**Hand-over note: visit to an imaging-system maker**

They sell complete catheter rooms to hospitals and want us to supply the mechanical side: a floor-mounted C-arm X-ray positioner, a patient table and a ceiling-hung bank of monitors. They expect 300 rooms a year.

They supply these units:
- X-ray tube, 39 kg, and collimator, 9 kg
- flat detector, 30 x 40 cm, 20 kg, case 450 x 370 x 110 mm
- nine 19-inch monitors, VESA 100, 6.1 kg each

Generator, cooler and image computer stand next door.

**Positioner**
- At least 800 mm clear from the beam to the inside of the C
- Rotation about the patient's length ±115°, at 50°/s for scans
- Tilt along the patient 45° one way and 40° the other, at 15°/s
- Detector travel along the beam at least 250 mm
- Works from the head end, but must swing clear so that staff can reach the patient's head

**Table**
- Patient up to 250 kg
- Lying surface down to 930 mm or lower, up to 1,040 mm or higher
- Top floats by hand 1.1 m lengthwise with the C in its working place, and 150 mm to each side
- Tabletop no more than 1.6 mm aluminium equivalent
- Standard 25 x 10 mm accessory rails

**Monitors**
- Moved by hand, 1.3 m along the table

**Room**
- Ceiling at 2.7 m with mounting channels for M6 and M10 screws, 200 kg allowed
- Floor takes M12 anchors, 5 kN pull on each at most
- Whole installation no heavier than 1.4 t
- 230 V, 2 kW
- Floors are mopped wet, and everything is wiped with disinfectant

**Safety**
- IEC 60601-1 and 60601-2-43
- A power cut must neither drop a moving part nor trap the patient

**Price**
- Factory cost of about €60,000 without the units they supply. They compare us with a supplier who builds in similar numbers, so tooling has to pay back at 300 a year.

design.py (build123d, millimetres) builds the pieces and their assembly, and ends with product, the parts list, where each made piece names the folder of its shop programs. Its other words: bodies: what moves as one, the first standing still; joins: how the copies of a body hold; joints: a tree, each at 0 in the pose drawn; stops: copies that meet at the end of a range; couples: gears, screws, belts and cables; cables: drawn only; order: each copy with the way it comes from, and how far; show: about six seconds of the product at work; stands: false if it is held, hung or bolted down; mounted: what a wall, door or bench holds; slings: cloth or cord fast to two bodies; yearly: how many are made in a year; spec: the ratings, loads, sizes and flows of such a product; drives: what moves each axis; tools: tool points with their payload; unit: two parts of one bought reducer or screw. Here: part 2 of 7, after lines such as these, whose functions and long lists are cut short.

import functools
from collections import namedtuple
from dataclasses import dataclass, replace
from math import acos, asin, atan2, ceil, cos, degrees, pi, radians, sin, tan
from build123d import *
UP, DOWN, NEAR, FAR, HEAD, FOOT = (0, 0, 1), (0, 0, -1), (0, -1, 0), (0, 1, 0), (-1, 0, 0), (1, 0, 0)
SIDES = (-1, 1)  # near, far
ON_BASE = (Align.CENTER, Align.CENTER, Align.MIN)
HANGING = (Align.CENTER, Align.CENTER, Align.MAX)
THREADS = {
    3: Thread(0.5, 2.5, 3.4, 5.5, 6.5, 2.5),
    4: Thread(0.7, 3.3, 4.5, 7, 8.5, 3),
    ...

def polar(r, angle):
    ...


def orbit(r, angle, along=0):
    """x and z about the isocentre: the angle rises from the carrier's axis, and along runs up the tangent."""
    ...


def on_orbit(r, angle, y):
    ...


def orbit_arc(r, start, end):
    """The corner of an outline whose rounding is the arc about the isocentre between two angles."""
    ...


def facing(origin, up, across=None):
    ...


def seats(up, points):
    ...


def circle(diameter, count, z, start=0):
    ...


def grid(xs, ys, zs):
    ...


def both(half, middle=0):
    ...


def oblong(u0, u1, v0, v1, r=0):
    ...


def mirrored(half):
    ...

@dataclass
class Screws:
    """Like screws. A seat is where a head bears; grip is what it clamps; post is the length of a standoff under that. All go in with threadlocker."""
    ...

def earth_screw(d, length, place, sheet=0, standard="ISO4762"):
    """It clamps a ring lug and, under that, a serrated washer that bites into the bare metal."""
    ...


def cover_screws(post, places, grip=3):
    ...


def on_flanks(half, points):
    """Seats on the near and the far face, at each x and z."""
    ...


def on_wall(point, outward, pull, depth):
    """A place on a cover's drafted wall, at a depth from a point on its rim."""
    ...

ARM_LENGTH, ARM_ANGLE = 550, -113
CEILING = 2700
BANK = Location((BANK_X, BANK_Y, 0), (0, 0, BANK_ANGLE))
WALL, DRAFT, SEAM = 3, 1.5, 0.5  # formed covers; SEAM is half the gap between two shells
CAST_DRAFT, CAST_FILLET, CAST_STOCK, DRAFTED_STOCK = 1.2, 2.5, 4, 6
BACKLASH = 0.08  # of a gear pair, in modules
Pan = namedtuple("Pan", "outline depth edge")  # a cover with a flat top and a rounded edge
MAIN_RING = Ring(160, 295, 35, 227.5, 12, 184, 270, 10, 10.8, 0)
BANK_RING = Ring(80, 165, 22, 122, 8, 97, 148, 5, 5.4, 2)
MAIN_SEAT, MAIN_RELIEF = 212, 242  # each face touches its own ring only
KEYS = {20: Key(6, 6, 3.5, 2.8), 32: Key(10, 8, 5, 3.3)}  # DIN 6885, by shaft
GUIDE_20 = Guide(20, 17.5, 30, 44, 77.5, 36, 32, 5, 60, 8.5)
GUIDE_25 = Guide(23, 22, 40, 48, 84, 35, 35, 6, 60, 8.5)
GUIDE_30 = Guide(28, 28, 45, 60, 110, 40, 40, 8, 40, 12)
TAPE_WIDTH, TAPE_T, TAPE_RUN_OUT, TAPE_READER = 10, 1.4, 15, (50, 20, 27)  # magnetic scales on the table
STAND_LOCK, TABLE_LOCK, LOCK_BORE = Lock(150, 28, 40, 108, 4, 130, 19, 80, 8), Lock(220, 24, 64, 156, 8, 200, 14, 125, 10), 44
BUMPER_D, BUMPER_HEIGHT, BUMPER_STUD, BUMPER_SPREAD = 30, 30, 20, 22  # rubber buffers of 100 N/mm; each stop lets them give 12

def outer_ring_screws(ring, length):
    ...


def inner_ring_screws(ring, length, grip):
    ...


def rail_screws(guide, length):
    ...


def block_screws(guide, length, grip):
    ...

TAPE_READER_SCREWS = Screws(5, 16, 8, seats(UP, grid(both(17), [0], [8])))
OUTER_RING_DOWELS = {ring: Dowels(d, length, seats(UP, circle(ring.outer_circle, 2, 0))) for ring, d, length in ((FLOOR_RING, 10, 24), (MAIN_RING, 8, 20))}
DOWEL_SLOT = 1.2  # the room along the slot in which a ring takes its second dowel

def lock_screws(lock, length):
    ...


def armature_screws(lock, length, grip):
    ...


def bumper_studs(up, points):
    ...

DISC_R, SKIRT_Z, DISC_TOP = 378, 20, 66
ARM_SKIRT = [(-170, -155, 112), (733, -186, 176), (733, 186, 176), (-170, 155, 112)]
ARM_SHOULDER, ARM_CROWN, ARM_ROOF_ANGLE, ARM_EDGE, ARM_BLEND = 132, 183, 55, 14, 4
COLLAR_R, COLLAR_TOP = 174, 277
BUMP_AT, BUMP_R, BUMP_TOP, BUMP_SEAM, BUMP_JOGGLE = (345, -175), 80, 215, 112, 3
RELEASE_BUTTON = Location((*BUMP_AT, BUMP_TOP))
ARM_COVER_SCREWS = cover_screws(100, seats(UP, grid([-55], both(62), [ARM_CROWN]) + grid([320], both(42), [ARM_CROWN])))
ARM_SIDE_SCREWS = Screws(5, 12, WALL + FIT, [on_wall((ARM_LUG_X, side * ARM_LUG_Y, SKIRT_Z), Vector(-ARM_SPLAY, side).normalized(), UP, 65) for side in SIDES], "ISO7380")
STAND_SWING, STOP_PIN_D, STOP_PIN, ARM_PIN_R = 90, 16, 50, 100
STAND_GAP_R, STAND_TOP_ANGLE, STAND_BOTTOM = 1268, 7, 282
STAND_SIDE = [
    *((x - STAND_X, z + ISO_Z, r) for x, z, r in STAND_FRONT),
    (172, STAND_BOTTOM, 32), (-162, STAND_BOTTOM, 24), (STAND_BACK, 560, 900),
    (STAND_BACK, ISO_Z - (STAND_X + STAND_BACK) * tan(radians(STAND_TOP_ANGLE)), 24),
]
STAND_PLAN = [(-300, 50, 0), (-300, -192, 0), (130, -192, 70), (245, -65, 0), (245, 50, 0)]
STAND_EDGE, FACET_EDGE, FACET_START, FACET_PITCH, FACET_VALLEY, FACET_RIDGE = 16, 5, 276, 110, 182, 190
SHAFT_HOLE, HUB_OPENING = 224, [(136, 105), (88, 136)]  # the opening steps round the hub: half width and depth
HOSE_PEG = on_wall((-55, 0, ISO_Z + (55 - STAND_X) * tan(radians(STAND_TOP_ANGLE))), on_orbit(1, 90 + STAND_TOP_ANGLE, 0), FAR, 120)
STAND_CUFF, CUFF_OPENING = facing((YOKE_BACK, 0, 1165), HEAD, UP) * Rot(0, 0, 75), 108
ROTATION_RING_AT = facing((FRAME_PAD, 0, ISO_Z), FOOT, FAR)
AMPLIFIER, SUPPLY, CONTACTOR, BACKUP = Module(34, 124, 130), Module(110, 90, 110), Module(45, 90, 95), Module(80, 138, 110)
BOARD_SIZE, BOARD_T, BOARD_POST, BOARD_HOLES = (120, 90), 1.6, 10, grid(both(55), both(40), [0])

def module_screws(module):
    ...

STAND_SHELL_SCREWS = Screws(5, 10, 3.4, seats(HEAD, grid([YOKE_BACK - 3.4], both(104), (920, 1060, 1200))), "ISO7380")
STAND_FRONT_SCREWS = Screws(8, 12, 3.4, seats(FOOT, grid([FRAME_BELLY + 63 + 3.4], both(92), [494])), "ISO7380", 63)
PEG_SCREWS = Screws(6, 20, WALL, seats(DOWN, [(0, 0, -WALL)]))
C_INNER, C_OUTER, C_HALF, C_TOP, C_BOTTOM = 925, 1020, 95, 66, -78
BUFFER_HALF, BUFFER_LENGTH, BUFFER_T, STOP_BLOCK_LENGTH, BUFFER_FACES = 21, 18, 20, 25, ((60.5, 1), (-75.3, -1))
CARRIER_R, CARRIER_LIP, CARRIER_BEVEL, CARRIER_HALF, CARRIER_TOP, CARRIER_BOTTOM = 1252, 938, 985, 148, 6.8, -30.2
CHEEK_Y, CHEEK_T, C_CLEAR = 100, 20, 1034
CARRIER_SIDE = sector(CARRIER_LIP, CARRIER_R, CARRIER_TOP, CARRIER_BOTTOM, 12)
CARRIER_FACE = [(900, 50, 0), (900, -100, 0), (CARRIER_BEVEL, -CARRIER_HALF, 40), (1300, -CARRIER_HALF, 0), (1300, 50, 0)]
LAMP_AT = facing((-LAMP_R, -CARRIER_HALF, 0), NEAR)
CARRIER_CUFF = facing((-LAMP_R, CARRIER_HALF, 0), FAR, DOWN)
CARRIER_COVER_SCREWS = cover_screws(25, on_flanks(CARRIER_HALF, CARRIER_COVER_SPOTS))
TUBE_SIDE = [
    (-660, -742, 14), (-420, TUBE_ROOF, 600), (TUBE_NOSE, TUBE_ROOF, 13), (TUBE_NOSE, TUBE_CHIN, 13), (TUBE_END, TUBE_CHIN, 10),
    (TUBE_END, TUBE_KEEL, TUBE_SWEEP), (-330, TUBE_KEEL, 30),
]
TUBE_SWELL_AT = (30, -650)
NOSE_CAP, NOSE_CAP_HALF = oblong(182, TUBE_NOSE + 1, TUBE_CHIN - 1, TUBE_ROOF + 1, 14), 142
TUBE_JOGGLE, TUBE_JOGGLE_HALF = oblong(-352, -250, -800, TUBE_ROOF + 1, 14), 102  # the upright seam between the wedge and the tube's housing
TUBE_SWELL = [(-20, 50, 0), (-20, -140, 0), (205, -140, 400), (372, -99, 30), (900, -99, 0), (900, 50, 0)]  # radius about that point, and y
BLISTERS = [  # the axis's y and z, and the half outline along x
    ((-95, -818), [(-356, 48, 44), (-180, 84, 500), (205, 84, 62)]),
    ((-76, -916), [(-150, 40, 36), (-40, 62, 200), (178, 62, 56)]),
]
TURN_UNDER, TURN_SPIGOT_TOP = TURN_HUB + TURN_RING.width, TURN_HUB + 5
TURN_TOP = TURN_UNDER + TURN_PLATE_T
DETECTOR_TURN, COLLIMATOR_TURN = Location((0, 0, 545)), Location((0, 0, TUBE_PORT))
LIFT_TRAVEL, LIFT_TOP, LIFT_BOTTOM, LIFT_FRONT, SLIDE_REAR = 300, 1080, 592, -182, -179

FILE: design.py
LIFT_HALF, LIFT_EDGE, LIFT_LIP_HALF, LIFT_COLLAR_HALF, LIFT_DRAFT = 125, 40, 128, 118, 3
SLIDE_SIDE = [(-220, LIFT_TOP + 25, 14), (-110, LIFT_TOP + 25, 14), (-110, 827, 480), (58, 676, 14), (58, LIFT_BOTTOM, 14), (-220, LIFT_BOTTOM, 14)]  # trimmed open at the top and the back
SLIDE_COVER_HALF, DRUM_R, DRUM_Z, DRUM_STEP = 93, 109, (552, 642), (4, 16)
SLIDE_STRIP, SLIDE_STRIP_HALF = oblong(-210, -143, 648, 950, 12), 98
CUFF_PAD = [(-368, 985, 56), (-242, 985, 56), (-268, 755, 42), (-362, 755, 42)]
LIFT_CUFF = facing((-305, LIFT_LIP_HALF, 915), FAR, on_orbit(1, -10, 0))
LOOP_CUFFS = [facing((-315, LIFT_LIP_HALF, 800), FAR, on_orbit(1, -80, 0)), facing((-88, SLIDE_COVER_HALF, 770), FAR, on_orbit(1, -70, 0))]

RAIL_PLATE_X, RAIL_PLATE_T, RAIL_PLATE_HALF, RAIL_PLATE_Z = -198, 15, 100, (604, 1068)
RAIL_PLATE_BACK = RAIL_PLATE_X - RAIL_PLATE_T
LIFT_RAIL_LENGTH, LIFT_RAIL_Y = 460, 55
LIFT_RAILS = [facing((RAIL_PLATE_X, y, sum(RAIL_PLATE_Z) / 2), FOOT, UP) for y in both(LIFT_RAIL_Y)]
LIFT_BLOCKS = [rail * Pos(along, 0, 0) for rail in LIFT_RAILS for along in (110, 190)]
SLIDE_X, SLIDE_T, SLIDE_CAST_HALF, SLIDE_RIB = RAIL_PLATE_X + GUIDE_20.height, 20, 80.2, 24
SLIDE_FOOT = DETECTOR_TURN.position.Z + TURN_TOP
SLIDE_PROFILE = [(-200, 1100, 0), (SLIDE_X + SLIDE_T, 1100, 0), (SLIDE_X + SLIDE_T, 895, 30), (-127, 860, 30), (-127, 754, 16), (-62, 754, 40), (50, 652, 10), (50, 560, 0), (-200, 560, 0)]
# The hood stays on the rail plate and closes rails, slot and screw: the slide runs up inside it, and the slide's shells outside it.
HOOD_HALF, HOOD_DEPTH, HOOD_FLANGE, HOOD_Z = 87.5, 80, 102, (LIFT_TOP - LIFT_TRAVEL - 6, 1076)
HOOD_OUTLINE = oblong(*both(HOOD_HALF), HOOD_Z[0] - 30, HOOD_Z[1], 8)  # trimmed open at the bottom
LIFT_MOUTH, LIFT_MOUTH_HALF = oblong(RAIL_PLATE_X + WALL, -165, RAIL_PLATE_Z[0] - 4, 1100, 11), HOOD_HALF + 1  # in the lift shells' front wall
SCREW_HEIGHT, SCREW_D, SCREW_LEAD, SCREW_Z, SUPPORT_WIDTH = 25, 16, 4, (686, 1046), 22
SCREW_X = RAIL_PLATE_BACK - SCREW_HEIGHT
NUT_Z, NUT_BLOCK, NUT_D = 1030, 40, 28
SUPPORTS = [Location((SCREW_X, 0, z)) for z in (SCREW_Z[0] - SUPPORT_WIDTH, SCREW_Z[1])]
LIFT_PULLEY_R, LIFT_PULLEY_Z, LIFT_PULLEY_WIDTH, LIFT_MOTOR_Y, LIFT_MOTOR_Z, LIFT_MOTOR_HOLE = 14, 604, 20, 60, 635, 30.5
LIFT_MOTOR_AT, LIFT_BRAKE_AT = Location((SCREW_X, LIFT_MOTOR_Y, LIFT_MOTOR_Z)), Location((SCREW_X, 0, LIFT_MOTOR_Z))
LIFT_BRAKE, SCREW_FLAT, LIFT_BELT_WIDTH, LIFT_TAKE_UP = (46, 28), 3.5, 15, 3  # the brake sits on the screw itself; the motor slides to tension its belt
LIFT_PULLEYS = [Location((SCREW_X, y, LIFT_PULLEY_Z)) for y in (0, LIFT_MOTOR_Y)]
BELT_GUARD_T, BELT_GUARD_X, BELT_GUARD_Y, BELT_GUARD_Z = 1.5, SCREW_X - 24, (-26, LIFT_MOTOR_Y + 26), (604, 624)
BELT_GUARD_LINE = [
    (RAIL_PLATE_BACK, BELT_GUARD_Y[0] - 26, 0), (RAIL_PLATE_BACK, BELT_GUARD_Y[0], 3.5), (BELT_GUARD_X, BELT_GUARD_Y[0], 2), (BELT_GUARD_X, BELT_GUARD_Y[1], 2), (RAIL_PLATE_BACK - 1, BELT_GUARD_Y[1], 0),
]
LIFT_BRACKET_Z, LIFT_BRACKET_WALL = (800, 1010), 20
LIFT_BRACKET_MOUTH = Plane((RAIL_PLATE_BACK + CAST_STOCK, 0, 0), x_dir=NEAR, z_dir=HEAD)
SUPPORT_SCREWS = Screws(6, 40, 30, seats(HEAD, grid([SCREW_HEIGHT - 30], both(23), [SUPPORT_WIDTH / 2])))
BELT_GUARD_SCREWS = Screws(4, 8, BELT_GUARD_T, seats(HEAD, grid([RAIL_PLATE_BACK - BELT_GUARD_T], [BELT_GUARD_Y[0] - 17], both(5, sum(BELT_GUARD_Z) / 2))))
NUT_SCREWS = Screws(5, 20, 10, seats(UP, circle(38, 4, 10, 45)))
NUT_AT = Location((SCREW_X, 0, NUT_Z))
LIFT_BLOCK_SCREWS = block_screws(GUIDE_20, 25, SLIDE_T - 2).at(*LIFT_BLOCKS)
NUT_BLOCK_SCREWS = Screws(6, 30, SLIDE_T - 2, seats(FOOT, grid([SLIDE_X + SLIDE_T - 2 - SCREW_X], both(11), both(11, -NUT_BLOCK / 2))))
LIFT_MOTOR_SCREWS = Screws(4, 12, 5, seats(DOWN, circle(46, 2, -5, 45)))
MOTOR_SHELF_SCREWS = Screws(4, 16, 9, seats(FOOT, grid([SCREW_HEIGHT + 9], both(22), [-5])))
LIFT_BRACKET_SCREWS = Screws(8, 25, 6, seats(FOOT, grid([RAIL_PLATE_BACK + 6], both(90), (820, 850, 990))))
LIFT_SHELL_SCREWS = cover_screws(25, on_flanks(LIFT_LIP_HALF, [(RAIL_PLATE_X - RAIL_PLATE_T / 2, z) for z in (660, 955)]))
TURN_EDGE_SCREWS = cover_screws(10, on_flanks(SLIDE_COVER_HALF, [(-93, TURN_UNDER + 9)]))
SLIDE_SHELL_SCREWS, SLIDE_STRIP_SCREWS = TURN_EDGE_SCREWS.at(DETECTOR_TURN), cover_screws(15, on_flanks(SLIDE_STRIP_HALF, [(SLIDE_X + SLIDE_T / 2, z) for z in (670, 760)]))
HOOD_SCREWS = Screws(4, 12, WALL, seats(FOOT, grid([RAIL_PLATE_X + WALL], both(94), (790, 920, 1050))), "ISO7380")

# ---------------------------------------------------------------- table, about its column

TABLE_FOOT = [(-250, -232, 30), (262, -232, 30), (262, 232, 30), (-250, 232, 30), (-310, 0, 800)]
FOOT_TOP, FOOT_EDGE, FOOT_ANCHORS = 40, 22, grid(both(160), both(150), [0])
FOOT_TOOLING, FOOT_RELIEF = circle(390, 4, 0), 2
BASE_Z, BASE_T, BASE_OUTLINE = 78, 20, [(-202, -180, 6), (185, -180, 10), (185, 180, 10), (-202, 180, 6), (-241, 0, 700)]
SKIM = 1  # every seat of a bearing or guide is milled so deep, after any welding
TABLE_RING_AT, TABLE_LOCK_AT = Location((0, 0, FOOT_TOP)), Location((0, 0, BASE_Z - TABLE_LOCK.height))  # 300 N across the head end, floated right out, asks 750 N m of the lock
BASE_TOP, BASE_SEAT = BASE_Z + BASE_T, (MAIN_RING.bore - 2, MAIN_SEAT + 2)
TABLE_SWING, STOP_PIN_R, STOP_PIN_Z = 120, 166, 16
STOP_PIN_ANGLE = TABLE_SWING + 2 * degrees(asin(STOP_PIN_D / 2 / STOP_PIN_R))
STOP_PINS = [Pos(*polar(STOP_PIN_R, angle), BASE_TOP - STOP_PIN) for angle in both(STOP_PIN_ANGLE)] + [Pos(STOP_PIN_R, 0, STOP_PIN_Z)]
SWIVEL_READER = facing((-MAIN_RING.outer / 2 - TAPE_T - 1 - TAPE_READER[1] / 2, 0, BASE_Z), DOWN, FAR)
GUIDE_PLATE_T, GUSSET_T, COLUMN_X, COLUMN_HALF, COLUMN_TOP = 25, 12, -204, 164, 604
COLUMN_BACK = COLUMN_X + GUIDE_PLATE_T
RAM_X, RAM_HALF, RAM_Z, RAM_CAP_T = COLUMN_BACK + GUIDE_30.height - 2 * SKIM, 140, (265, 747), 15
RAM_BACK, RAM_FOOT, RAM_RAIL_LENGTH, RAM_RAIL_Y = RAM_X + GUIDE_PLATE_T, 198, 560, 120  # the rails' ends dip through the base
RAM_SHOULDER = RAM_RAIL_Y - GUIDE_30.width / 2  # the rails lie against it
RAM_HALF_OUTLINE = [(RAM_Z[1] + RAM_CAP_T - 1, RAM_HALF, 3), (RAM_FOOT, RAM_HALF, 3), (RAM_FOOT, RAM_SHOULDER, 3), (RAM_Z[0], RAM_SHOULDER, 3)]  # z and y
COLUMN_GUSSET = [(COLUMN_BACK, BASE_TOP, 0), (100, BASE_TOP, 0), (100, 130, 10), (-79, 360, 150), (-130, COLUMN_TOP, 10), (COLUMN_BACK, COLUMN_TOP, 0)]
RAM_GUSSET = [(RAM_BACK, RAM_Z[0], 0), (-85, RAM_Z[0], 10), (100, 700, 20), (100, RAM_Z[1], 0), (RAM_BACK, RAM_Z[1], 0)]
RAM_RAILS = [facing((RAM_X + SKIM, y, RAM_FOOT + RAM_RAIL_LENGTH / 2), HEAD, UP) for y in both(RAM_RAIL_Y)]
RAM_BLOCKS = [rail * Pos(along, 0, 0) for rail in RAM_RAILS for along in (-50, 71)]  # 19 kN on each under the rated patient, floated right out
COLUMN_SEATS = [oblong(*both(GUIDE_30.block_width / 2 + 1, y), 360, COLUMN_TOP + 12, 10.5) for y in both(RAM_RAIL_Y)]
GUIDE_TOOLING = grid([0], both(50), (300, 560))
ACTUATOR_AT, ACTUATOR_TUBE, ACTUATOR_ROD = Location((140, 0, BASE_TOP)), 470, 458
HEAD_OUTLINE = [(-218, -216, 30), (328, -216, 30), (328, 216, 30), (-218, 216, 30), (-262, 0, 900)]
HEAD_ARCH = [(-160, 695, 0), (-90, 748, 70), (220, 748, 70), (290, 695, 0)]
HEAD_PAD = oblong(-182, 276, -145, 145, 20)
HEAD_RIM, HEAD_SEAT, HEAD_TOP, HEAD_WALL = 705, RAM_Z[1] + RAM_CAP_T, 786, 14
HEAD_TOOLING = grid((-160, -120, 225, 265), both(100), [HEAD_SEAT])
CROSS_RAIL_LENGTH, CROSS_TRAVEL, FLOAT_TRAVEL = 540, 175, 625
DECK_Z, DECK_T, DECK_X, DECK_HALF = HEAD_TOP + GUIDE_20.height - SKIM, 12, (-365, 955), 272
DECK_TOP, DECK_MIDDLE = DECK_Z + DECK_T, sum(DECK_X) / 2
CROSS_BAR_X, CROSS_BAR = (-130, 248), (80, 30)  # each stiffens the deck over a pair of rails
CROSS_RAILS = [facing((x, 0, DECK_Z + SKIM), DOWN, FAR) for middle in CROSS_BAR_X for x in both(25, middle)]
CROSS_SEAT_HALF = 36
CROSS_BARS = [Location((x, 0, DECK_TOP)) for x in CROSS_BAR_X]
CROSS_BLOCK_Y = 40
CROSS_BLOCKS = [rail * Pos(along, 0, 0) for rail in CROSS_RAILS for along in both(CROSS_BLOCK_Y)]
BAR_Y, BAR_T, BAR_HEIGHT, TRACK_Z = 240, 25, 60, 864
TRACK, TRACK_SLIDER, TRACK_WEB = (22, 43), (23, 30), 9.5  # telescopic ball rail 43: its section, its slider without and with the balls, and its back
ROLLER_BARS = [Location((DECK_MIDDLE, side * (BAR_Y - BAR_T / 2), DECK_TOP)) for side in SIDES]
# The stop bars close the ends of the roller bars. Top and rated patient at 0.3 m/s bring 15 J: two buffers give 12, at 2.4 kN.
STOP_BARS = [Location((x, 0, DECK_TOP), (0, 0, angle)) for x, angle in ((DECK_X[0] - BAR_T / 2, 0), (DECK_X[1] + BAR_T / 2, 180))]
LONG_BUMPERS = bumper_studs(FOOT, grid([BAR_T / 2], both(BUMPER_SPREAD), [BAR_HEIGHT - BUMPER_D / 2]))
LUG_FOOT, LUG_DROP, LUG_WEB = (100, 80, 10), 42, 2 * (DECK_X[1] - DECK_MIDDLE - BUMPER_HEIGHT - FLOAT_TRAVEL)
# The stop post stands up through the deck, between the roller bars. With the saddle it is 21 J: three buffers give 12, at 3.5 kN.
STOP_POST_AT, STOP_POST_FOOT, STOP_POST_HEIGHT = Location((118, 0, HEAD_TOP), (0, 0, 90)), (100, 110, 18), 71
STOP_POST_WEB = 2 * (BAR_Y - BAR_T - BUMPER_HEIGHT - CROSS_TRAVEL)
CROSS_BUMPERS = bumper_studs(HEAD, grid([BAR_Y - BAR_T], (-40, 0, 40), [DECK_TOP + 18 - HEAD_TOP])).at(STOP_POST_AT * Rot(0, 0, 180), STOP_POST_AT)
DECK_WINDOWS = [oblong(-310, -200, *both(170), 20), oblong(55, 200, *both(202), 12)]
TRACK_WALL, (TRACK_FLOOR, TRACK_ROOF) = BAR_Y + TRACK[0], both(TRACK[1] / 2 + 0.2, TRACK_Z)
TOP_Z, TOP_T, TOP_HALF, TOP_JOINT = 902, 25, 225, 530
TOP_FACE = TOP_Z + TOP_T
LUG_AT = facing((DECK_MIDDLE, 0, TOP_Z), DOWN, FOOT)
BEAM_Y = 285
BEAM_SECTION = [  # y and z; the ball rail lies in the channel
    (245, 832), (BEAM_Y - 4, 832), (BEAM_Y, 836), (BEAM_Y, TOP_FACE - 4), (BEAM_Y - 4, TOP_FACE), (TOP_HALF + 1, TOP_FACE), (TOP_HALF + 1, TOP_Z),
    (190, TOP_Z), (190, 890), (245, 890), (245, TRACK_ROOF), (TRACK_WALL, TRACK_ROOF), (TRACK_WALL, TRACK_FLOOR), (245, TRACK_FLOOR),
]
BEAM_HOLLOW = [(238, 898), (275, 898), (275, 918), (238, 918)]
BEAMS = [Location((DECK_MIDDLE, 0, 0), (0, 0, angle)) for angle in (180, 0)]
TRACK_AT = facing((0, BAR_Y, TRACK_Z), FAR, FOOT)
TRACKS = [beam * TRACK_AT for beam in BEAMS]
HEAD_END, NECK_X, SHOULDER_X, HEAD_HALF, PAD_JOINT, PAD_END, PAD_T, PAD_EDGE = -1865, -1590, -1535, 118, -408, 850, 65, 9
TABLETOP_HALF = [(HEAD_END, HEAD_HALF, 40), (NECK_X, HEAD_HALF, 30), (SHOULDER_X, TOP_HALF, 30)]
TABLETOP, FOOT_BOARD = mirrored(TABLETOP_HALF + [(TOP_JOINT, TOP_HALF, 2)]), oblong(TOP_JOINT + 1, DECK_X[1], *both(TOP_HALF), 2)
BODY_PAD_HALF = TABLETOP_HALF + [(PAD_JOINT - 1, TOP_HALF, 14)]
FOOT_PAD_HALF = [(PAD_JOINT, TOP_HALF, 20), (PAD_JOINT + 30, 280, 20), (PAD_END, 280, 30)]
SPINE_T, LEDGE, PAD_PLAY = 25, 32, 2  # the top is twice as thick under the mattress
PAD_SKIN = 1  # PU-coated fabric that stands disinfectants, all round the foam
SPINE_HALF = [(HEAD_END + LEDGE, HEAD_HALF - LEDGE, 20), (NECK_X + 20, HEAD_HALF - LEDGE, 50), (SHOULDER_X + 20, TOP_HALF - LEDGE, 30)]
SPINE, BODY_PAD_POCKET = (mirrored(SPINE_HALF + [(x, TOP_HALF - LEDGE, 20)]) for x in (TOP_JOINT - LEDGE, PAD_JOINT + LEDGE))
FOOT_PAD_POCKET = oblong(PAD_JOINT - LEDGE, TOP_JOINT - LEDGE, *both(TOP_HALF - LEDGE), 20)
BRAKE_D, BRAKE_STRIP_T, FLOAT_BRAKES = 70, 4, [CROSS_BARS[1] * Pos(0, y, CROSS_BAR[1]) for y in both(100)]
BRAKE_HEIGHT = TOP_Z - BRAKE_STRIP_T - DECK_TOP - CROSS_BAR[1]
CROSS_BRAKE_D, CROSS_BRAKE_HEIGHT, CROSS_BRAKE_AT = 80, DECK_Z - HEAD_TOP - BRAKE_STRIP_T, facing((0, 0, DECK_Z), DOWN, FAR)
CROSS_READER, LONG_READER_POST = facing((312, 0, DECK_Z), DOWN, FAR), 16
LONG_READER = CROSS_BARS[1] * Pos(0, 160, CROSS_BAR[1] + LONG_READER_POST)
RAIL_SECTION, RAIL_Z, RAIL_GAP, SIDE_RAIL_X, FOOT_RAIL_HALF = (10, 25), 868, 20, (-240, 830), 260  # DIN EN ISO 19054 rail, 25 x 10
RAIL_FACE = BEAM_Y + RAIL_GAP + RAIL_SECTION[0]
SIDE_RAILS = [beam * Pos(0, RAIL_FACE - RAIL_SECTION[0] / 2, RAIL_Z) for beam in BEAMS]
FOOT_RAIL_X, FOOT_POST, FOOT_POST_Y = 890, 75, 145
END_PLATE_X, END_PLATE, END_PLATE_T = -308, oblong(*both(59), 795, 905, 6), 10
END_RECESS, END_RECESS_DEPTH = oblong(*both(44), 848, 945, 35), 2
END_PLATES = [Location((END_PLATE_X, 0, 0), (0, 0, angle)) * Pos(0, -BEAM_Y, 0) for angle in (0, 180)]

CASING_T, CASING_HALF, CASING_Z, CASING_FRONT, CASING_BOW, CASING_REAR, CASING_TAIL, CASING_STEP = 1.5, 191.5, (47, 410), -202, -245, 200, 317, 305
CASING_TAB, CASING_HEM = -105, CASING_Z[0] + 10
CASING_LINE = [(CASING_TAIL + CASING_T, CASING_HALF, 0), (CASING_FRONT, CASING_HALF, 8), (CASING_BOW, 0, 700), (CASING_FRONT, -CASING_HALF, 8), (CASING_TAIL + CASING_T, -CASING_HALF, 0)]
CASING_BACK_LINE = [(CASING_TAIL, CASING_Z[1], 0), (CASING_TAIL, CASING_STEP, 2), (CASING_REAR, CASING_STEP, 3.5), (CASING_REAR, CASING_HEM, 0)]
BELLOWS_HALF = [(336, 190), (327, 213), (304, 222), (-194, 222), (-220, 212), (-234, 186), (-254, 70)]
BELLOWS_CUFF, BELLOWS_CUFF_HALF = 10, [(CASING_TAIL + CASING_T, CASING_HALF), (CASING_FRONT - 1, CASING_HALF), (-232, 70)]
BELLOWS_FOLDS, BELLOWS_DEPTH, BELLOWS_NECK = 10, 16, 31
UPPER_BOX, UPPER_BOX_POST, LOWER_BOX, LOWER_BOX_POST = oblong(520, 905, -270, 270, 20), 120, oblong(590, 895, -245, 245, 20), 160
UPPER_PAN, LOWER_PAN = Pan(UPPER_BOX, UPPER_BOX_POST + WALL - 1, 10), Pan(LOWER_BOX, LOWER_BOX_POST + WALL - 1, 10)
LOWER_PAN_REAR = LOWER_PAN._replace(outline=oblong(650, 900, -264, 264, 20))
BOX_VENTS = [oblong(705, 822, *both(3, z), 2.5) for z in (65, 77, 89)]
TABLE_HOSE, BOX_INLET, BOX_PORT_X = 60, 105, 740
Grommet = namedtuple("Grommet", "hole bore tight", defaults=[0.6])
HOSE_GROMMET, BASE_GROMMET, CORD_GROMMET, DECK_GROMMET = Grommet(70, TABLE_HOSE + 2), Grommet(LOCK_BORE, 34), Grommet(20, 16), Grommet(20, 10, 1.3)
BOX_HOSE = on_wall((LOWER_BOX[0][0], 0, 0), HEAD, UP, BOX_INLET)
UPPER_BOX_Z = DECK_Z - UPPER_BOX_POST - WALL
LOWER_BOX_Z = UPPER_BOX_Z - LOWER_BOX_POST - WALL
GUARD_X, GUARD_HALF, GUARD_DROP, GUARD_T = (355, 510), 270, 215, 2
GUARD_LINE = [(GUARD_HALF, DECK_Z - GUARD_DROP - 5, 0), (GUARD_HALF, DECK_Z, 4), (-GUARD_HALF, DECK_Z, 4), (-GUARD_HALF, DECK_Z - GUARD_DROP - 5, 0)]
TABLE_BOARD = facing((742, -110, DECK_Z - BOARD_POST), DOWN, FOOT)
DECK_LEAD, BASE_LEAD = Location((340, -100, DECK_Z)), Location((-160, -45, BASE_Z))  # the first lies clear of the boxes
BRAKE_LEAD = Location((0, -130, DECK_Z))  # the cross brake's lead goes round the stop post's window
TABLE_SUPPLY = facing((742, 20, DECK_Z), DOWN, FOOT)
TABLE_DRIVER = facing((742, 150, DECK_Z), DOWN, FOOT)
TABLE_BACKUP = facing((852, -37, DECK_Z), DOWN, FOOT)  # frees the float brakes and the swivel lock when the mains or the supply fails
TABLE_OUTLET = facing((CASING_REAR + CASING_T, -105, 150), FOOT, UP)
CONSOLE_TRAY_X, CONSOLE_TRAY_Z, CONSOLE_TRAY_T, CONSOLE_Y, CONSOLE_HEIGHT = (-207, 518), 818, 3, -388, 48
CONSOLE_HALF, SMALL_CONSOLE_HALF, CONSOLE_DEPTH = 140, 77, 62
CONSOLES = [Location((x, CONSOLE_Y, CONSOLE_TRAY_Z + CONSOLE_TRAY_T)) for x in (-65, 155, 375)]
CONSOLE_PAN, SMALL_CONSOLE_PAN = (Pan(oblong(*both(half), *both(CONSOLE_DEPTH), 12), CONSOLE_HEIGHT, 7) for half in (CONSOLE_HALF, SMALL_CONSOLE_HALF))
CONSOLE_TRAY_LINE = [(CONSOLE_Y - CONSOLE_DEPTH - 2, CONSOLE_TRAY_Z, 0), (-RAIL_FACE, CONSOLE_TRAY_Z, 6), (-RAIL_FACE, RAIL_Z + 13, 0)]
CONSOLE_INLET, BRAKE_INLET = (on_wall((UPPER_BOX[0][0], y, 0), HEAD, UP, 60) for y in (140, 100))
TOUCH_PANEL = CONSOLES[2] * Pos(-38, 12, CONSOLE_HEIGHT)
CONTROL_X, THUMB_X, CONTROL_Y, CONSOLE_OUTLET = (-94, 0, 94), 25, 18, (-58, -20)
JOYSTICKS = [CONSOLES[0] * Pos(x, CONTROL_Y, CONSOLE_HEIGHT) for x in CONTROL_X[1:]]
THUMB_STICKS = [CONSOLES[1] * Pos(x, CONTROL_Y, CONSOLE_HEIGHT) for x in both(THUMB_X)]
STOP_BUTTONS = [CONSOLES[0] * on_wall((x, -CONSOLE_DEPTH, 0), NEAR, UP, 22) for x in CONTROL_X]
KNOBS = [CONSOLES[k] * Pos(CONTROL_X[k], CONTROL_Y, CONSOLE_HEIGHT) for k in (0, 2)]
CONSOLE_KEYS = [console * Pos(x, -30, CONSOLE_HEIGHT) for console, xs in zip(CONSOLES, (CONTROL_X, [0])) for x in xs]

TABLE_MODULE_SCREWS = Screws(4, 8, 2, module_screws(SUPPLY).at(TABLE_SUPPLY, TABLE_DRIVER).seats + module_screws(BACKUP).at(TABLE_BACKUP).seats)
TABLE_RING_SCREWS = outer_ring_screws(MAIN_RING, 45).at(TABLE_RING_AT)
TABLE_RING_DOWELS = OUTER_RING_DOWELS[MAIN_RING].at(TABLE_RING_AT)
BASE_SCREWS = inner_ring_screws(MAIN_RING, 45, BASE_TOP - FOOT_TOP - MAIN_RING.width).at(TABLE_RING_AT)
TABLE_LOCK_SCREWS, BASE_LOCK_SCREWS = lock_screws(TABLE_LOCK, 25).at(TABLE_LOCK_AT), armature_screws(TABLE_LOCK, 40, BASE_T).at(TABLE_LOCK_AT)
RAM_RAIL_SCREWS = rail_screws(GUIDE_30, RAM_RAIL_LENGTH).at(*RAM_RAILS)
RAM_BLOCK_SCREWS = block_screws(GUIDE_30, 25, 16).at(*RAM_BLOCKS)
ACTUATOR_SCREWS = Screws(8, 25, 12, seats(UP, grid(both(22), both(52), [12])))
HEAD_SCREWS = Screws(12, 40, HEAD_TOP - HEAD_SEAT, seats(UP, grid(both(70), both(70), [HEAD_TOP])))
ROD_SCREWS = Screws(12, 60, HEAD_TOP - RAM_Z[1], seats(UP, [(0, 0, HEAD_TOP - BASE_TOP)]))
CROSS_RAIL_SCREWS = rail_screws(GUIDE_20, CROSS_RAIL_LENGTH).at(*CROSS_RAILS)
CROSS_BLOCK_SCREWS = block_screws(GUIDE_20, 20, 14).at(*CROSS_BLOCKS)
CROSS_BAR_SCREWS = Screws(10, 40, CROSS_BAR[1], seats(UP, grid([0], (*both(52), *both(190)), [CROSS_BAR[1]])))
ROLLER_BAR_SCREWS = Screws(8, 30, DECK_T, seats(DOWN, grid((-560, -300, -110, 25, 280, 570), [0], [-DECK_T])))
SLIDER_SCREWS = Screws(8, 35, BAR_T, seats(DOWN, [(side * x, 0, -BAR_T) for side in SIDES for x in (120, 260, 360, 500, 570)]))
TRACK_SCREWS = Screws(6, 16, 3, seats(DOWN, [(side * x, 0, TRACK[0] - 3) for side in SIDES for x in (60, 200, 330, 460, 545, 603)]))
STOP_BAR_SCREWS = Screws(8, 40, BAR_T, seats(HEAD, grid([-BAR_T / 2], both(BAR_Y - BAR_T / 2), both(15, BAR_HEIGHT / 2))), "ISO7380")
STOP_POST_SCREWS = Screws(8, 25, 9, seats(UP, grid(both(35), both(38), [9])))
LUG_SCREWS = Screws(6, 25, 17, seats(UP, grid(both(38, DECK_MIDDLE), both(25), [TOP_Z + 17])))
FLOAT_BRAKE_SCREWS = Screws(6, 30, 22, seats(DOWN, grid(both(15), [0], [-22])))
CROSS_BRAKE_SCREWS = Screws(6, 20, DECK_T, seats(DOWN, grid(both(15), [0], [-DECK_T])))
LONG_READER_SCREWS = replace(TAPE_READER_SCREWS, post=LONG_READER_POST).at(LONG_READER)
DECK_EARTH = earth_screw(4, 6, *seats(DOWN, [(660, 20, DECK_Z)]))
TOP_EARTH_AT = CONSOLES[2] * Pos(0, -38)
TOP_EARTH = earth_screw(5, 10, TOP_EARTH_AT, CONSOLE_TRAY_T, "ISO7380")
BEAM_TOP_SCREWS = Screws(6, 25, 15, seats(UP, grid((-600, -300, 0, 300, 600), [205], [TOP_Z + 15])))
SIDE_RAIL_SCREWS = Screws(6, 40, RAIL_GAP + RAIL_SECTION[0], seats(FAR, grid((-510, -260, 260, 510), [RAIL_FACE], [RAIL_Z])), "ISO7380")
END_PLATE_SCREWS = Screws(6, 20, END_PLATE_T - END_RECESS_DEPTH, seats(NEAR, grid(both(27), [END_RECESS_DEPTH - END_PLATE_T], [RAIL_Z])), "ISO7380").at(*END_PLATES)
FOOT_RAIL_SCREWS = Screws(5, 110, FOOT_POST + RAIL_SECTION[1], seats(UP, grid([FOOT_RAIL_X], both(FOOT_POST_Y), [TOP_FACE + FOOT_POST + RAIL_SECTION[1]])))
CASING_SCREWS = cover_screws(10, on_flanks(CASING_HALF, [(x, BASE_Z + BASE_T / 2) for x in (CASING_TAB - 20, 168)]), CASING_T)
CASING_BACK_SCREWS = cover_screws(15, seats(FOOT, grid([CASING_REAR + CASING_T], both(130), [BASE_Z + BASE_T / 2])), CASING_T)
BOX_SPOTS = grid((630, 855), both(190), [0])
UPPER_BOX_SCREWS = cover_screws(UPPER_BOX_POST, seats(DOWN, BOX_SPOTS)).at(Pos(0, 0, UPPER_BOX_Z))
LOWER_BOX_SCREWS = cover_screws(LOWER_BOX_POST, seats(DOWN, BOX_SPOTS)).at(Pos(0, 0, LOWER_BOX_Z))
GUARD_SCREWS = Screws(5, 10, GUARD_T, seats(DOWN, grid((385, 480), both(170), [DECK_Z - GUARD_T])))
CONSOLE_TRAY_SCREWS = Screws(6, 12, CONSOLE_TRAY_T, seats(NEAR, grid((-150, 222, 480), [-RAIL_FACE - CONSOLE_TRAY_T], [RAIL_Z])), "ISO7380")
CONSOLE_SCREWS = cover_screws(45, seats(UP, grid(both(47), [-38], [CONSOLE_HEIGHT])))

# ---------------------------------------------------------------- monitor bank, from the middle of the screens' plane

MONITOR_SIZE, BEZEL, MONITOR_ROWS = (414, 347, 70), 22, (1386, 1734)
VESA_PLATE, VESA_T = 120, 4  # VESA 100
CROSS_TUBE, CROSS_TUBE_HALF, POST_TUBE, HANGER_TUBE, TUBE_WALL, POST_WALL = (30, 70), 880, (100, 80), (80, 80), 3, 6
CROSS_TUBE_Y = MONITOR_SIZE[2] + VESA_T
POST_Y = CROSS_TUBE_Y + CROSS_TUBE[0]
POST_Z, HANGER_X, SHELF_Z, SHELF_T = (1080, 2095), -170, 1990, 3
MONITORS = [facing(((k - 1.5) * (MONITOR_SIZE[0] + 1), MONITOR_SIZE[2], z), NEAR, FOOT) for z in MONITOR_ROWS for k in range(4)]
MONITORS.append(facing((HANGER_X, POST_Y - VESA_T, 2172), NEAR, FOOT))
HANDLE_D, HANDLE_WALL, HANDLE_HALF, HANDLE_Z, HANDLE_BEND = 32, 2, 870, (1135, 2030), 80
BANK_EDGE_WIDTH, BANK_EDGE_LIP, BANK_EDGE_T = 26, 12, 20  # the safety edge; its lips begin so far from the handle's axis
POST_AT = Location((0, POST_Y + POST_TUBE[1] / 2, POST_Z[0]))
POST_LEAD = facing((0, POST_Y + POST_TUBE[1], 1735), FAR)  # the safety edge's lead runs down inside the post
CEILING_PLATE, CEILING_PLATE_T, CARRIAGE_Z = 270, 12, CEILING - GUIDE_25.height
HANGER_Z, BANK_LIFT, BANK_SWING = (1940, 2300), 250, 90
MAST_AT, MAST_TOP = Location((HANGER_X, 250, 0)), CARRIAGE_Z - CEILING_PLATE_T - BANK_RING.width - BANK_RING.rise  # the balanced column that the bank hangs on
MAST_D, MAST_RAM, MAST_PISTON, MAST_BORE, MAST_Z, MAST_FLANGE = 120, 100, 108, 60, (2200, 2320, 2340), 12  # levels of its mouth and of its piston
MAST_LUG, MAST_STOP, MAST_STOP_X = (20, 104), (40, 20, 38), 96  # the lug swings flat against a stop at each end
HANGER_FOOT, HANGER_FOOT_T = [(-60, -146, 6), (60, -146, 6), (60, 60, 55), (-60, 60, 55)], 15  # about the mast
LINK_LENGTH = -HANGER_X - (HANGER_TUBE[0] + POST_TUBE[0]) / 2
SHELF_LINE = [(POST_Y, SHELF_Z - 40, 0), (POST_Y, SHELF_Z, 6), (0, SHELF_Z, 6), (0, SHELF_Z - 24, 0)]
HANDLE_Y = CROSS_TUBE_Y - HANDLE_D / 2
HANDLE_CLAMP, HANDLE_CLAMP_DEPTH = oblong(*both(75), *both(55), 20), 90
HANDLE_SLOT, HANDLE_SLOT_DEPTH = oblong(*both(95), *both(HANDLE_D / 2 + 0.5)), POST_Y - HANDLE_Y + HANDLE_D / 2
CARRIAGE = Pos((BANK * MAST_AT * Pos(0, 0, CARRIAGE_Z)).position)
BANK_RING_AT = Location((0, 0, MAST_TOP - CARRIAGE_Z))
MAST_STOPS = [facing((x, -(MAST_LUG[0] + MAST_STOP[0]) / 2, -CEILING_PLATE_T), DOWN, FAR) for x in both(MAST_STOP_X)]
MAST_STOP_SCREWS = Screws(10, 30, CEILING_PLATE_T, seats(DOWN, grid(both(10), [0], [-CEILING_PLATE_T])))
BANK_TRAVEL, CEILING_RAIL_LENGTH = (-500, 1000), 1820  # along the table
CEILING_RAILS = [CARRIAGE * facing((sum(BANK_TRAVEL) / 2, y, GUIDE_25.height), DOWN, FOOT) for y in both(100)]
CEILING_BLOCKS = [rail * Pos(along, 0, 0) for rail in CEILING_RAILS for along in both(75, -sum(BANK_TRAVEL) / 2)]
# An angle closes each end of the rails, screwed like them to the ceiling's mounting channels. The bank at 0.5 m/s brings 16 J: 2.5 kN on two buffers, 1 kN on each screw.
CEILING_ANGLE, CEILING_ANGLE_T, CEILING_STOP_HALF = 80, 10, 130
CEILING_STOPS = [CARRIAGE * facing((end + side * (CEILING_PLATE / 2 + BUMPER_HEIGHT), 0, GUIDE_25.height), DOWN, (side, 0, 0)) for side, end in zip(SIDES, BANK_TRAVEL)]
CEILING_BUMPERS = bumper_studs(HEAD, grid([0], both(BUMPER_SPREAD), [GUIDE_25.height + (CEILING_PLATE_T + BUFFER_T) / 2]))
CEILING_STOP_SCREWS = Screws(10, 30, CEILING_ANGLE_T, seats(UP, grid([35], (*both(55), *both(100)), [CEILING_ANGLE_T])))
STRIKERS = [facing(spot, DOWN, FAR) for spot in grid(both((CEILING_PLATE - STOP_BLOCK_LENGTH) / 2), both(BUMPER_SPREAD), [-CEILING_PLATE_T])]  # they deepen the plate's edge for the buffers
CARRIAGE_SCREWS = block_screws(GUIDE_25, 20, CEILING_PLATE_T).at(*CEILING_BLOCKS)
BANK_RING_SCREWS = inner_ring_screws(BANK_RING, 25, CEILING_PLATE_T).at(BANK_RING_AT)
MAST_SCREWS = outer_ring_screws(BANK_RING, 25)

HANGER_FOOT_SCREWS = Screws(8, 30, HANGER_FOOT_T, seats(DOWN, circle((MAST_RAM + MAST_BORE) / 2, 6, HANGER_Z[0] - HANGER_FOOT_T)))
BANK_EARTH = earth_screw(4, 6, *seats(UP, [(-70, 0, 0)]))
HANDLE_CLAMP_AT = facing((0, POST_Y, HANDLE_Z[0]), NEAR, FOOT)
VESA_SCREWS = Screws(4, 12, VESA_T, seats(DOWN, grid(both(50), both(50), [-VESA_T])))
HANDLE_CLAMP_SCREWS = Screws(6, 80, 74, seats(UP, grid(both(32), both(32), [74])))
CEILING_OUTLET = facing((-1350, 620, CEILING), DOWN)

Cuff = namedtuple("Cuff", "hose thread body stand reach")
LARGE_CUFF, SMALL_CUFF = Cuff(76, 75, 88, 58, 95), Cuff(42, 40, 52, 60, 70)
BUTTON_THREAD, LAMP_THREAD, PANEL_SHANK, PANEL_NUT, CUFF_NIPPLE = 22, 16, 20, 5, 10
LAMP_LENS = [(20, 0), (20, 5, 2.5), (0, 5)]
FOOT_BUTTON = [(44, 0), (44, 8, 3), (0, 8)]
STOP_CAP = [(28, 0), (28, 5), (20, 5), (20, 10), (32, 10), (32, 19, 4), (0, 19)]
JOYSTICK = [(36, 0), (36, 5), (16, 20), (16, 28), (26, 34), (28, 92, 5), (0, 92)]
THUMB_STICK = [(30, 0), (30, 4), (10, 16), (10, 36), (18, 42), (18, 60, 4), (0, 60)]
KNOB = [(36, 0), (36, 26), (62, 36), (62, 76, 9), (0, 76)]

# ---------------------------------------------------------------- shared features


def rounded_path(corners, inset=0, closed=True):
    """Start, middle and end of the rounding at each corner (u, v, radius), with the sides moved to their left by inset."""
    points, bends = [Vector(c[0], c[1]) for c in corners], []
    for k, point in enumerate(points):
        before, after = (point - points[k - 1]).normalized(), (points[(k + 1) % len(points)] - point).normalized()
        if not closed and k in (0, len(points) - 1):
            before = after = before if k else after
        turn = atan2(before.cross(after).Z, before.dot(after))
        left, hand = Vector(UP).cross(before + after).normalized(), 1 if turn > 0 else -1
        point += left * (inset / cos(turn / 2))
        r = max(corners[k][2] - hand * inset, 0) if corners[k][2] else 0
        run = r * tan(abs(turn) / 2)
        bends.append((point - before * run, point + left * (hand * r * (1 / cos(turn / 2) - 1)), point + after * run))
    return bends


def enclosed(bends, plane):
    """A sketch bounded by these arcs and the straight lines between them."""
    edges = []
    for k, (start, middle, end) in enumerate(bends):
        if (start - bends[k - 1][2]).length > 1e-6:
            edges.append(Edge.make_line(bends[k - 1][2], start))
        if (end - start).length > 1e-6:
            edges.append(Edge.make_three_point_arc(start, middle, end))
    with BuildSketch(plane) as sketch:
        add(Face(Wire(edges)))
    return sketch.sketch


def outline(corners, inset=0, plane=Plane.XY):
    """A sketch of a polygon with rounded corners, made smaller all round by inset."""
    area = sum(a[0] * b[1] - a[1] * b[0] for a, b in zip(corners, corners[1:] + corners[:1]))
    return enclosed(rounded_path(corners if area > 0 else corners[::-1], inset), plane)


def folded(corners, thickness, plane=Plane.XY):
    """A sketch of sheet that lies to the left of an open line with rounded corners."""
    back = [bend[::-1] for bend in reversed(rounded_path(corners, thickness, closed=False))]
    return enclosed(rounded_path(corners, closed=False) + back, plane)


def sharp(points):
    return [(u, v, 0) for u, v in points]


def level(z):
    return Plane.XY.offset(z)


def flank(y):
    """The plane of x and z at y; it looks to the near side."""
    return Plane.XZ.offset(-y)


def block(xs, ys, zs, mode=Mode.ADD):
    with Locations((sum(xs) / 2, sum(ys) / 2, sum(zs) / 2)):
        Box(*(abs(b - a) for a, b in (xs, ys, zs)), mode=mode)


def disc(d, z0, z1, at=Location(), mode=Mode.ADD):
    with Locations(at * Pos(0, 0, (z0 + z1) / 2)):
        Cylinder(d / 2, abs(z1 - z0), mode=mode)


def bore(d, z0, z1, at=Location()):
    disc(d, z0, z1, at, Mode.SUBTRACT)


def boss(r, z0, z1, at=(0, 0), draft=CAST_DRAFT, mode=Mode.ADD):
    """A round boss or pocket that narrows from z0 toward z1."""
    with Locations(facing((*at, z0), UP if z1 > z0 else DOWN)):
        Cone(r, r - abs(z1 - z0) * tan(radians(draft)), abs(z1 - z0), align=ON_BASE, mode=mode)


def inside_corners(part):
    """The edges at which two faces meet in a sharp hollow corner."""
    normals = {}
    for face in part.faces():
        for edge in face.edges():
            normals.setdefault(edge, []).append(face.normal_at(edge @ 0.5))
    return [edge for edge, sides in normals.items() if sides[0].dot(sides[-1]) < 0.7 and part.solid().is_inside(edge @ 0.5 + (sides[0] - sides[-1]) * 0.3)]


def chamfered(profile):
    """A profile's (diameter, z) corners; a third number chamfers the corner."""
    points, corners = [Vector(p[0] / 2, p[1]) for p in profile], []
    for k, point in enumerate(points):
        sides = (points[k - 1], points[(k + 1) % len(points)])
        corners += [point + (side - point).normalized() * profile[k][2] for side in sides] if len(profile[k]) > 2 else [point]
    return [(2 * corner.X, corner.Y) for corner in corners]


def turned(profile):
    revolve(outline(sharp((d / 2, z) for d, z in chamfered(profile)), plane=Plane.XZ), Axis.Z)


def drill(screws, sink=0, depth=None):
    """Clearance holes; with sink, a counterbore or spot face that reaches so far above the seat."""
    thread = THREADS[screws.d]
    with Locations(*(seat * Pos(0, 0, 1) for seat in screws.seats)):
        Cylinder(thread.clearance / 2, (depth or screws.grip) + 2, align=HANGING, mode=Mode.SUBTRACT)
    if sink:
        with Locations(*screws.seats):
            Cylinder(thread.counterbore / 2, sink, align=ON_BASE, mode=Mode.SUBTRACT)


def tap(screws, through=None):
    """Tapped holes: blind, with the tap drill running on, or through a wall of that thickness."""
    thread = THREADS[screws.d]
    with Locations(*(mouth * Pos(0, 0, 0.5) for mouth in screws.mouths)):
        Cylinder(screws.d / 2, through + 1 if through else screws.thread_depth + 0.5, align=HANGING, mode=Mode.SUBTRACT)
        if not through:
            Cylinder(thread.pilot / 2, screws.thread_depth + 0.5 + 2 * thread.pitch, align=HANGING, mode=Mode.SUBTRACT)


def ream(dowels, depth=None):
    """The dowels' holes, to one depth on both sides of the joint."""
    with Locations(*dowels.seats):
        Cylinder(dowels.d / 2, 2 * depth if depth else dowels.length + 4, mode=Mode.SUBTRACT)


def hole_and_slot(dowels):
    """A hole for the first dowel and a slot toward it for the second, so that their distance needn't match."""
    first, second = (seat.position for seat in dowels.seats)
    ream(replace(dowels, seats=dowels.seats[:1]))
    with BuildSketch(Plane(second, x_dir=first - second, z_dir=UP)) as slot:
        SlotCenterToCenter(DOWEL_SLOT, dowels.d)
    extrude(slot.sketch, dowels.length / 2 + 2, both=True, mode=Mode.SUBTRACT)


def gear_teeth(module, teeth, plane=Plane.XY):
    """Involute teeth of 20 degrees, one of them on the x axis."""
    pitch = module * teeth / 2
    base, root, tip = pitch * cos(radians(20)), pitch - 1.25 * module, pitch + module

    def half_angle(r):
        roll, at_pitch = acos(min(base / r, 1)), radians(20)
        return degrees((pi * module / 2 - BACKLASH * module / 2) / (2 * pitch) + tan(at_pitch) - at_pitch - tan(roll) + roll)

    radii, bends = (max(base, root), (max(base, root) + tip) / 2, tip), []
    for k in range(teeth):
        for way in (-1, 1):
            foot = Vector(polar(root, k * 360 / teeth + way * half_angle(root)))
            face = tuple(Vector(polar(r, k * 360 / teeth + way * half_angle(r))) for r in radii)
            bends += [(foot,) * 3, face] if way < 0 else [face[::-1], (foot,) * 3]
    return enclosed(bends, plane)


def keyway(shaft, z0, z1):
    block((0, shaft / 2 + KEYS[shaft].slot), both(KEYS[shaft].width / 2), (z0, z1), Mode.SUBTRACT)


def tub(corners, depth, edge, inset=0, plane=Plane.XZ, draft=DRAFT, limits=()):
    """A drafted body on an outline, cut back by the limits, with its top edge rounded. With an inset it is the room inside."""
    with BuildPart() as body:
        extrude(outline(corners, inset, plane), depth - inset, taper=draft)
        for limit in limits:
            add(limit, mode=Mode.INTERSECT)
        if edge > inset:
            rise = {face: face.normal_at().dot(plane.z_dir) for face in body.faces()}
            top = {e for face in rise if rise[face] > 0.2 for e in face.edges()}
            fillet([e for face in rise if abs(rise[face]) < 0.2 for e in face.edges() if e in top], edge - inset)
    return body.part


def upright_limit(plan, inset):
    with BuildPart() as limit:
        extrude(outline(plan, inset), 1500, both=True)
    return limit.part


def round_limit(section, inset, centre=(0, 0)):
    plane = Plane((centre[0], 0, centre[1]), x_dir=UP, z_dir=HEAD)
    with BuildPart() as limit:
        with BuildSketch(plane):
            add(outline(section, inset))
            split(bisect_by=Plane.YZ)
        revolve(axis=Axis(plane.origin, FAR))
    return limit.part


def side_limit(profile, inset=0):
    with BuildPart() as limit:
        extrude(outline(profile, inset, Plane.XZ), 300, both=True)
    return limit.part


def on_side(body, side):
    return body if side < 0 else body.mirror(Plane.XZ)


def half_shell(body, side):
    """The wall between a cover's outer body and its room, trimmed at the seam."""
    add(body(0, side))
    add(body(WALL, side), mode=Mode.SUBTRACT)
    block(both(2000), both(SEAM), both(2000), Mode.SUBTRACT)


# ---------------------------------------------------------------- covers


@functools.cache
def arm_cover_body(inset):
    with BuildPart() as body:
        shoulder = ARM_SHOULDER - inset / 2
        extrude(outline(ARM_SKIRT, inset, level(SKIRT_Z)), shoulder - SKIRT_Z, taper=DRAFT)
        extrude(body.faces().sort_by(Axis.Z)[-1], ARM_CROWN - inset - shoulder, taper=ARM_ROOF_ANGLE)
        fillet(body.edges().filter_by(Plane.XY).filter_by_position(Axis.Z, shoulder - 1, ARM_CROWN), ARM_EDGE - inset)
        with BuildPart() as turntable:
            boss(DISC_R - inset, SKIRT_Z, DISC_TOP - inset, draft=3)
            fillet(turntable.edges().sort_by(Axis.Z)[-1], 7 - inset)
        boss(COLLAR_R - inset, ARM_SHOULDER - 12, COLLAR_TOP + 10, (ARM_LENGTH, 0), draft=3)
        boss(BUMP_R - inset, SKIRT_Z, BUMP_TOP - inset, BUMP_AT, draft=2)
        fillet(body.edges().filter_by_position(Axis.Z, *both(0.1, BUMP_TOP - inset)).filter_by(GeomType.CIRCLE), 20 - inset)
        fillet(body.edges().filter_by_position(Axis.Z, SKIRT_Z + 1, ARM_CROWN + 1), ARM_BLEND + inset)
        with BuildPart() as plinth:
            boss(BUMP_R + BUMP_JOGGLE - inset, SKIRT_Z, BUMP_SEAM - inset, BUMP_AT, draft=2)
            fillet(plinth.edges().sort_by(Axis.Z)[-1], 4 - inset)
    return body.part


def make_arm_cover(side):
    """One half."""
    with BuildPart() as cover:
        add(arm_cover_body(0))
        add(arm_cover_body(WALL), mode=Mode.SUBTRACT)
        split(bisect_by=level(COLLAR_TOP), keep=Keep.BOTTOM)
        split(bisect_by=flank(side * SEAM), keep=Keep.TOP if side < 0 else Keep.BOTTOM)
        drill(ARM_COVER_SCREWS)
        drill(ARM_SIDE_SCREWS)
        bore(BUTTON_THREAD + 0.5, -5, 1, RELEASE_BUTTON)
    return cover.part


@functools.cache
def stand_shell_body(inset, side):
    facets = [(inset - (FACET_RIDGE if k % 2 else FACET_VALLEY), FACET_START + k * FACET_PITCH) for k in range(10)]
    with BuildPart() as body:
        add(tub(STAND_SIDE, 200, STAND_EDGE, inset, limits=[upright_limit(STAND_PLAN, inset)]))
        extrude(outline(sharp([*facets, (-250, facets[-1][1]), (-250, FACET_START)]), plane=Plane.YZ), 300, both=True, mode=Mode.SUBTRACT)
        pleats = body.faces().filter_by(GeomType.PLANE).filter_by(lambda face: face.normal_at().Y < -0.99)
        fillet(pleats.edges(), FACET_EDGE - inset)
    return on_side(body.part, side)


def hub_notch(half):
    return oblong(*both(half), *both(15, STAND_BOTTOM + WALL), 11)


def make_stand_shell(side):
    with BuildPart() as shell:
        half_shell(stand_shell_body, side)
        for half, depth in HUB_OPENING:
            extrude(outline(hub_notch(half), plane=Plane.XZ), depth, both=True, mode=Mode.SUBTRACT)
        bore(SHAFT_HOLE, 40, 80, ROTATION_RING_AT)
        bore(CUFF_OPENING, -1, 8, STAND_CUFF)
        drill(STAND_SHELL_SCREWS)
        drill(STAND_FRONT_SCREWS)
        if side > 0:
            drill(PEG_SCREWS.at(HOSE_PEG))
    return shell.part


@functools.cache
def carrier_cover_body(inset, side):
    return on_side(tub(CARRIER_SIDE, 160, 6, inset, limits=[round_limit(CARRIER_FACE, inset)]), side)


def make_carrier_cover(side):
    with BuildPart() as cover:
        half_shell(carrier_cover_body, side)
        bore(2 * C_CLEAR, -CHEEK_Y, CHEEK_Y, facing((0, 0, 0), FAR))
        bore(SHAFT_HOLE, -25, 5, facing((-CARRIER_R, 0, 0), HEAD))
        drill(CARRIER_COVER_SCREWS)
        if side > 0:
            bore(LARGE_CUFF.thread + 1, -5, 1, CARRIER_CUFF)
        else:
            bore(LAMP_THREAD + 0.5, -5, 1, LAMP_AT)
    return cover.part


@functools.cache
def tube_shell_body(inset, side):
    with BuildPart() as body:
        add(tub(TUBE_SIDE, 150, 8, inset, limits=[round_limit(TUBE_SWELL, inset, TUBE_SWELL_AT)]))
        add(tub(NOSE_CAP, NOSE_CAP_HALF, 8, inset))
        add(tub(TUBE_JOGGLE, TUBE_JOGGLE_HALF, 8, inset))
        for (y, z), half in BLISTERS if side < 0 else ():
            with BuildSketch(Plane((0, y, z))):
                add(outline(mirrored(half), inset))
                split(bisect_by=Plane.XZ, keep=Keep.BOTTOM)
            revolve(axis=Axis((0, y, z), FOOT))
    return on_side(body.part, side)


def tube_shell_trim():
    """Where the shells give way to the C."""
    start = -45
    return [(*orbit(C_INNER - 1, start), 0), orbit_arc(C_INNER - 1, start, C_BOTTOM + 1), (*orbit(C_INNER - 1, C_BOTTOM + 1, -18), 11), (*orbit(1150, C_BOTTOM, -2), 0), (*orbit(1150, start), 0)]
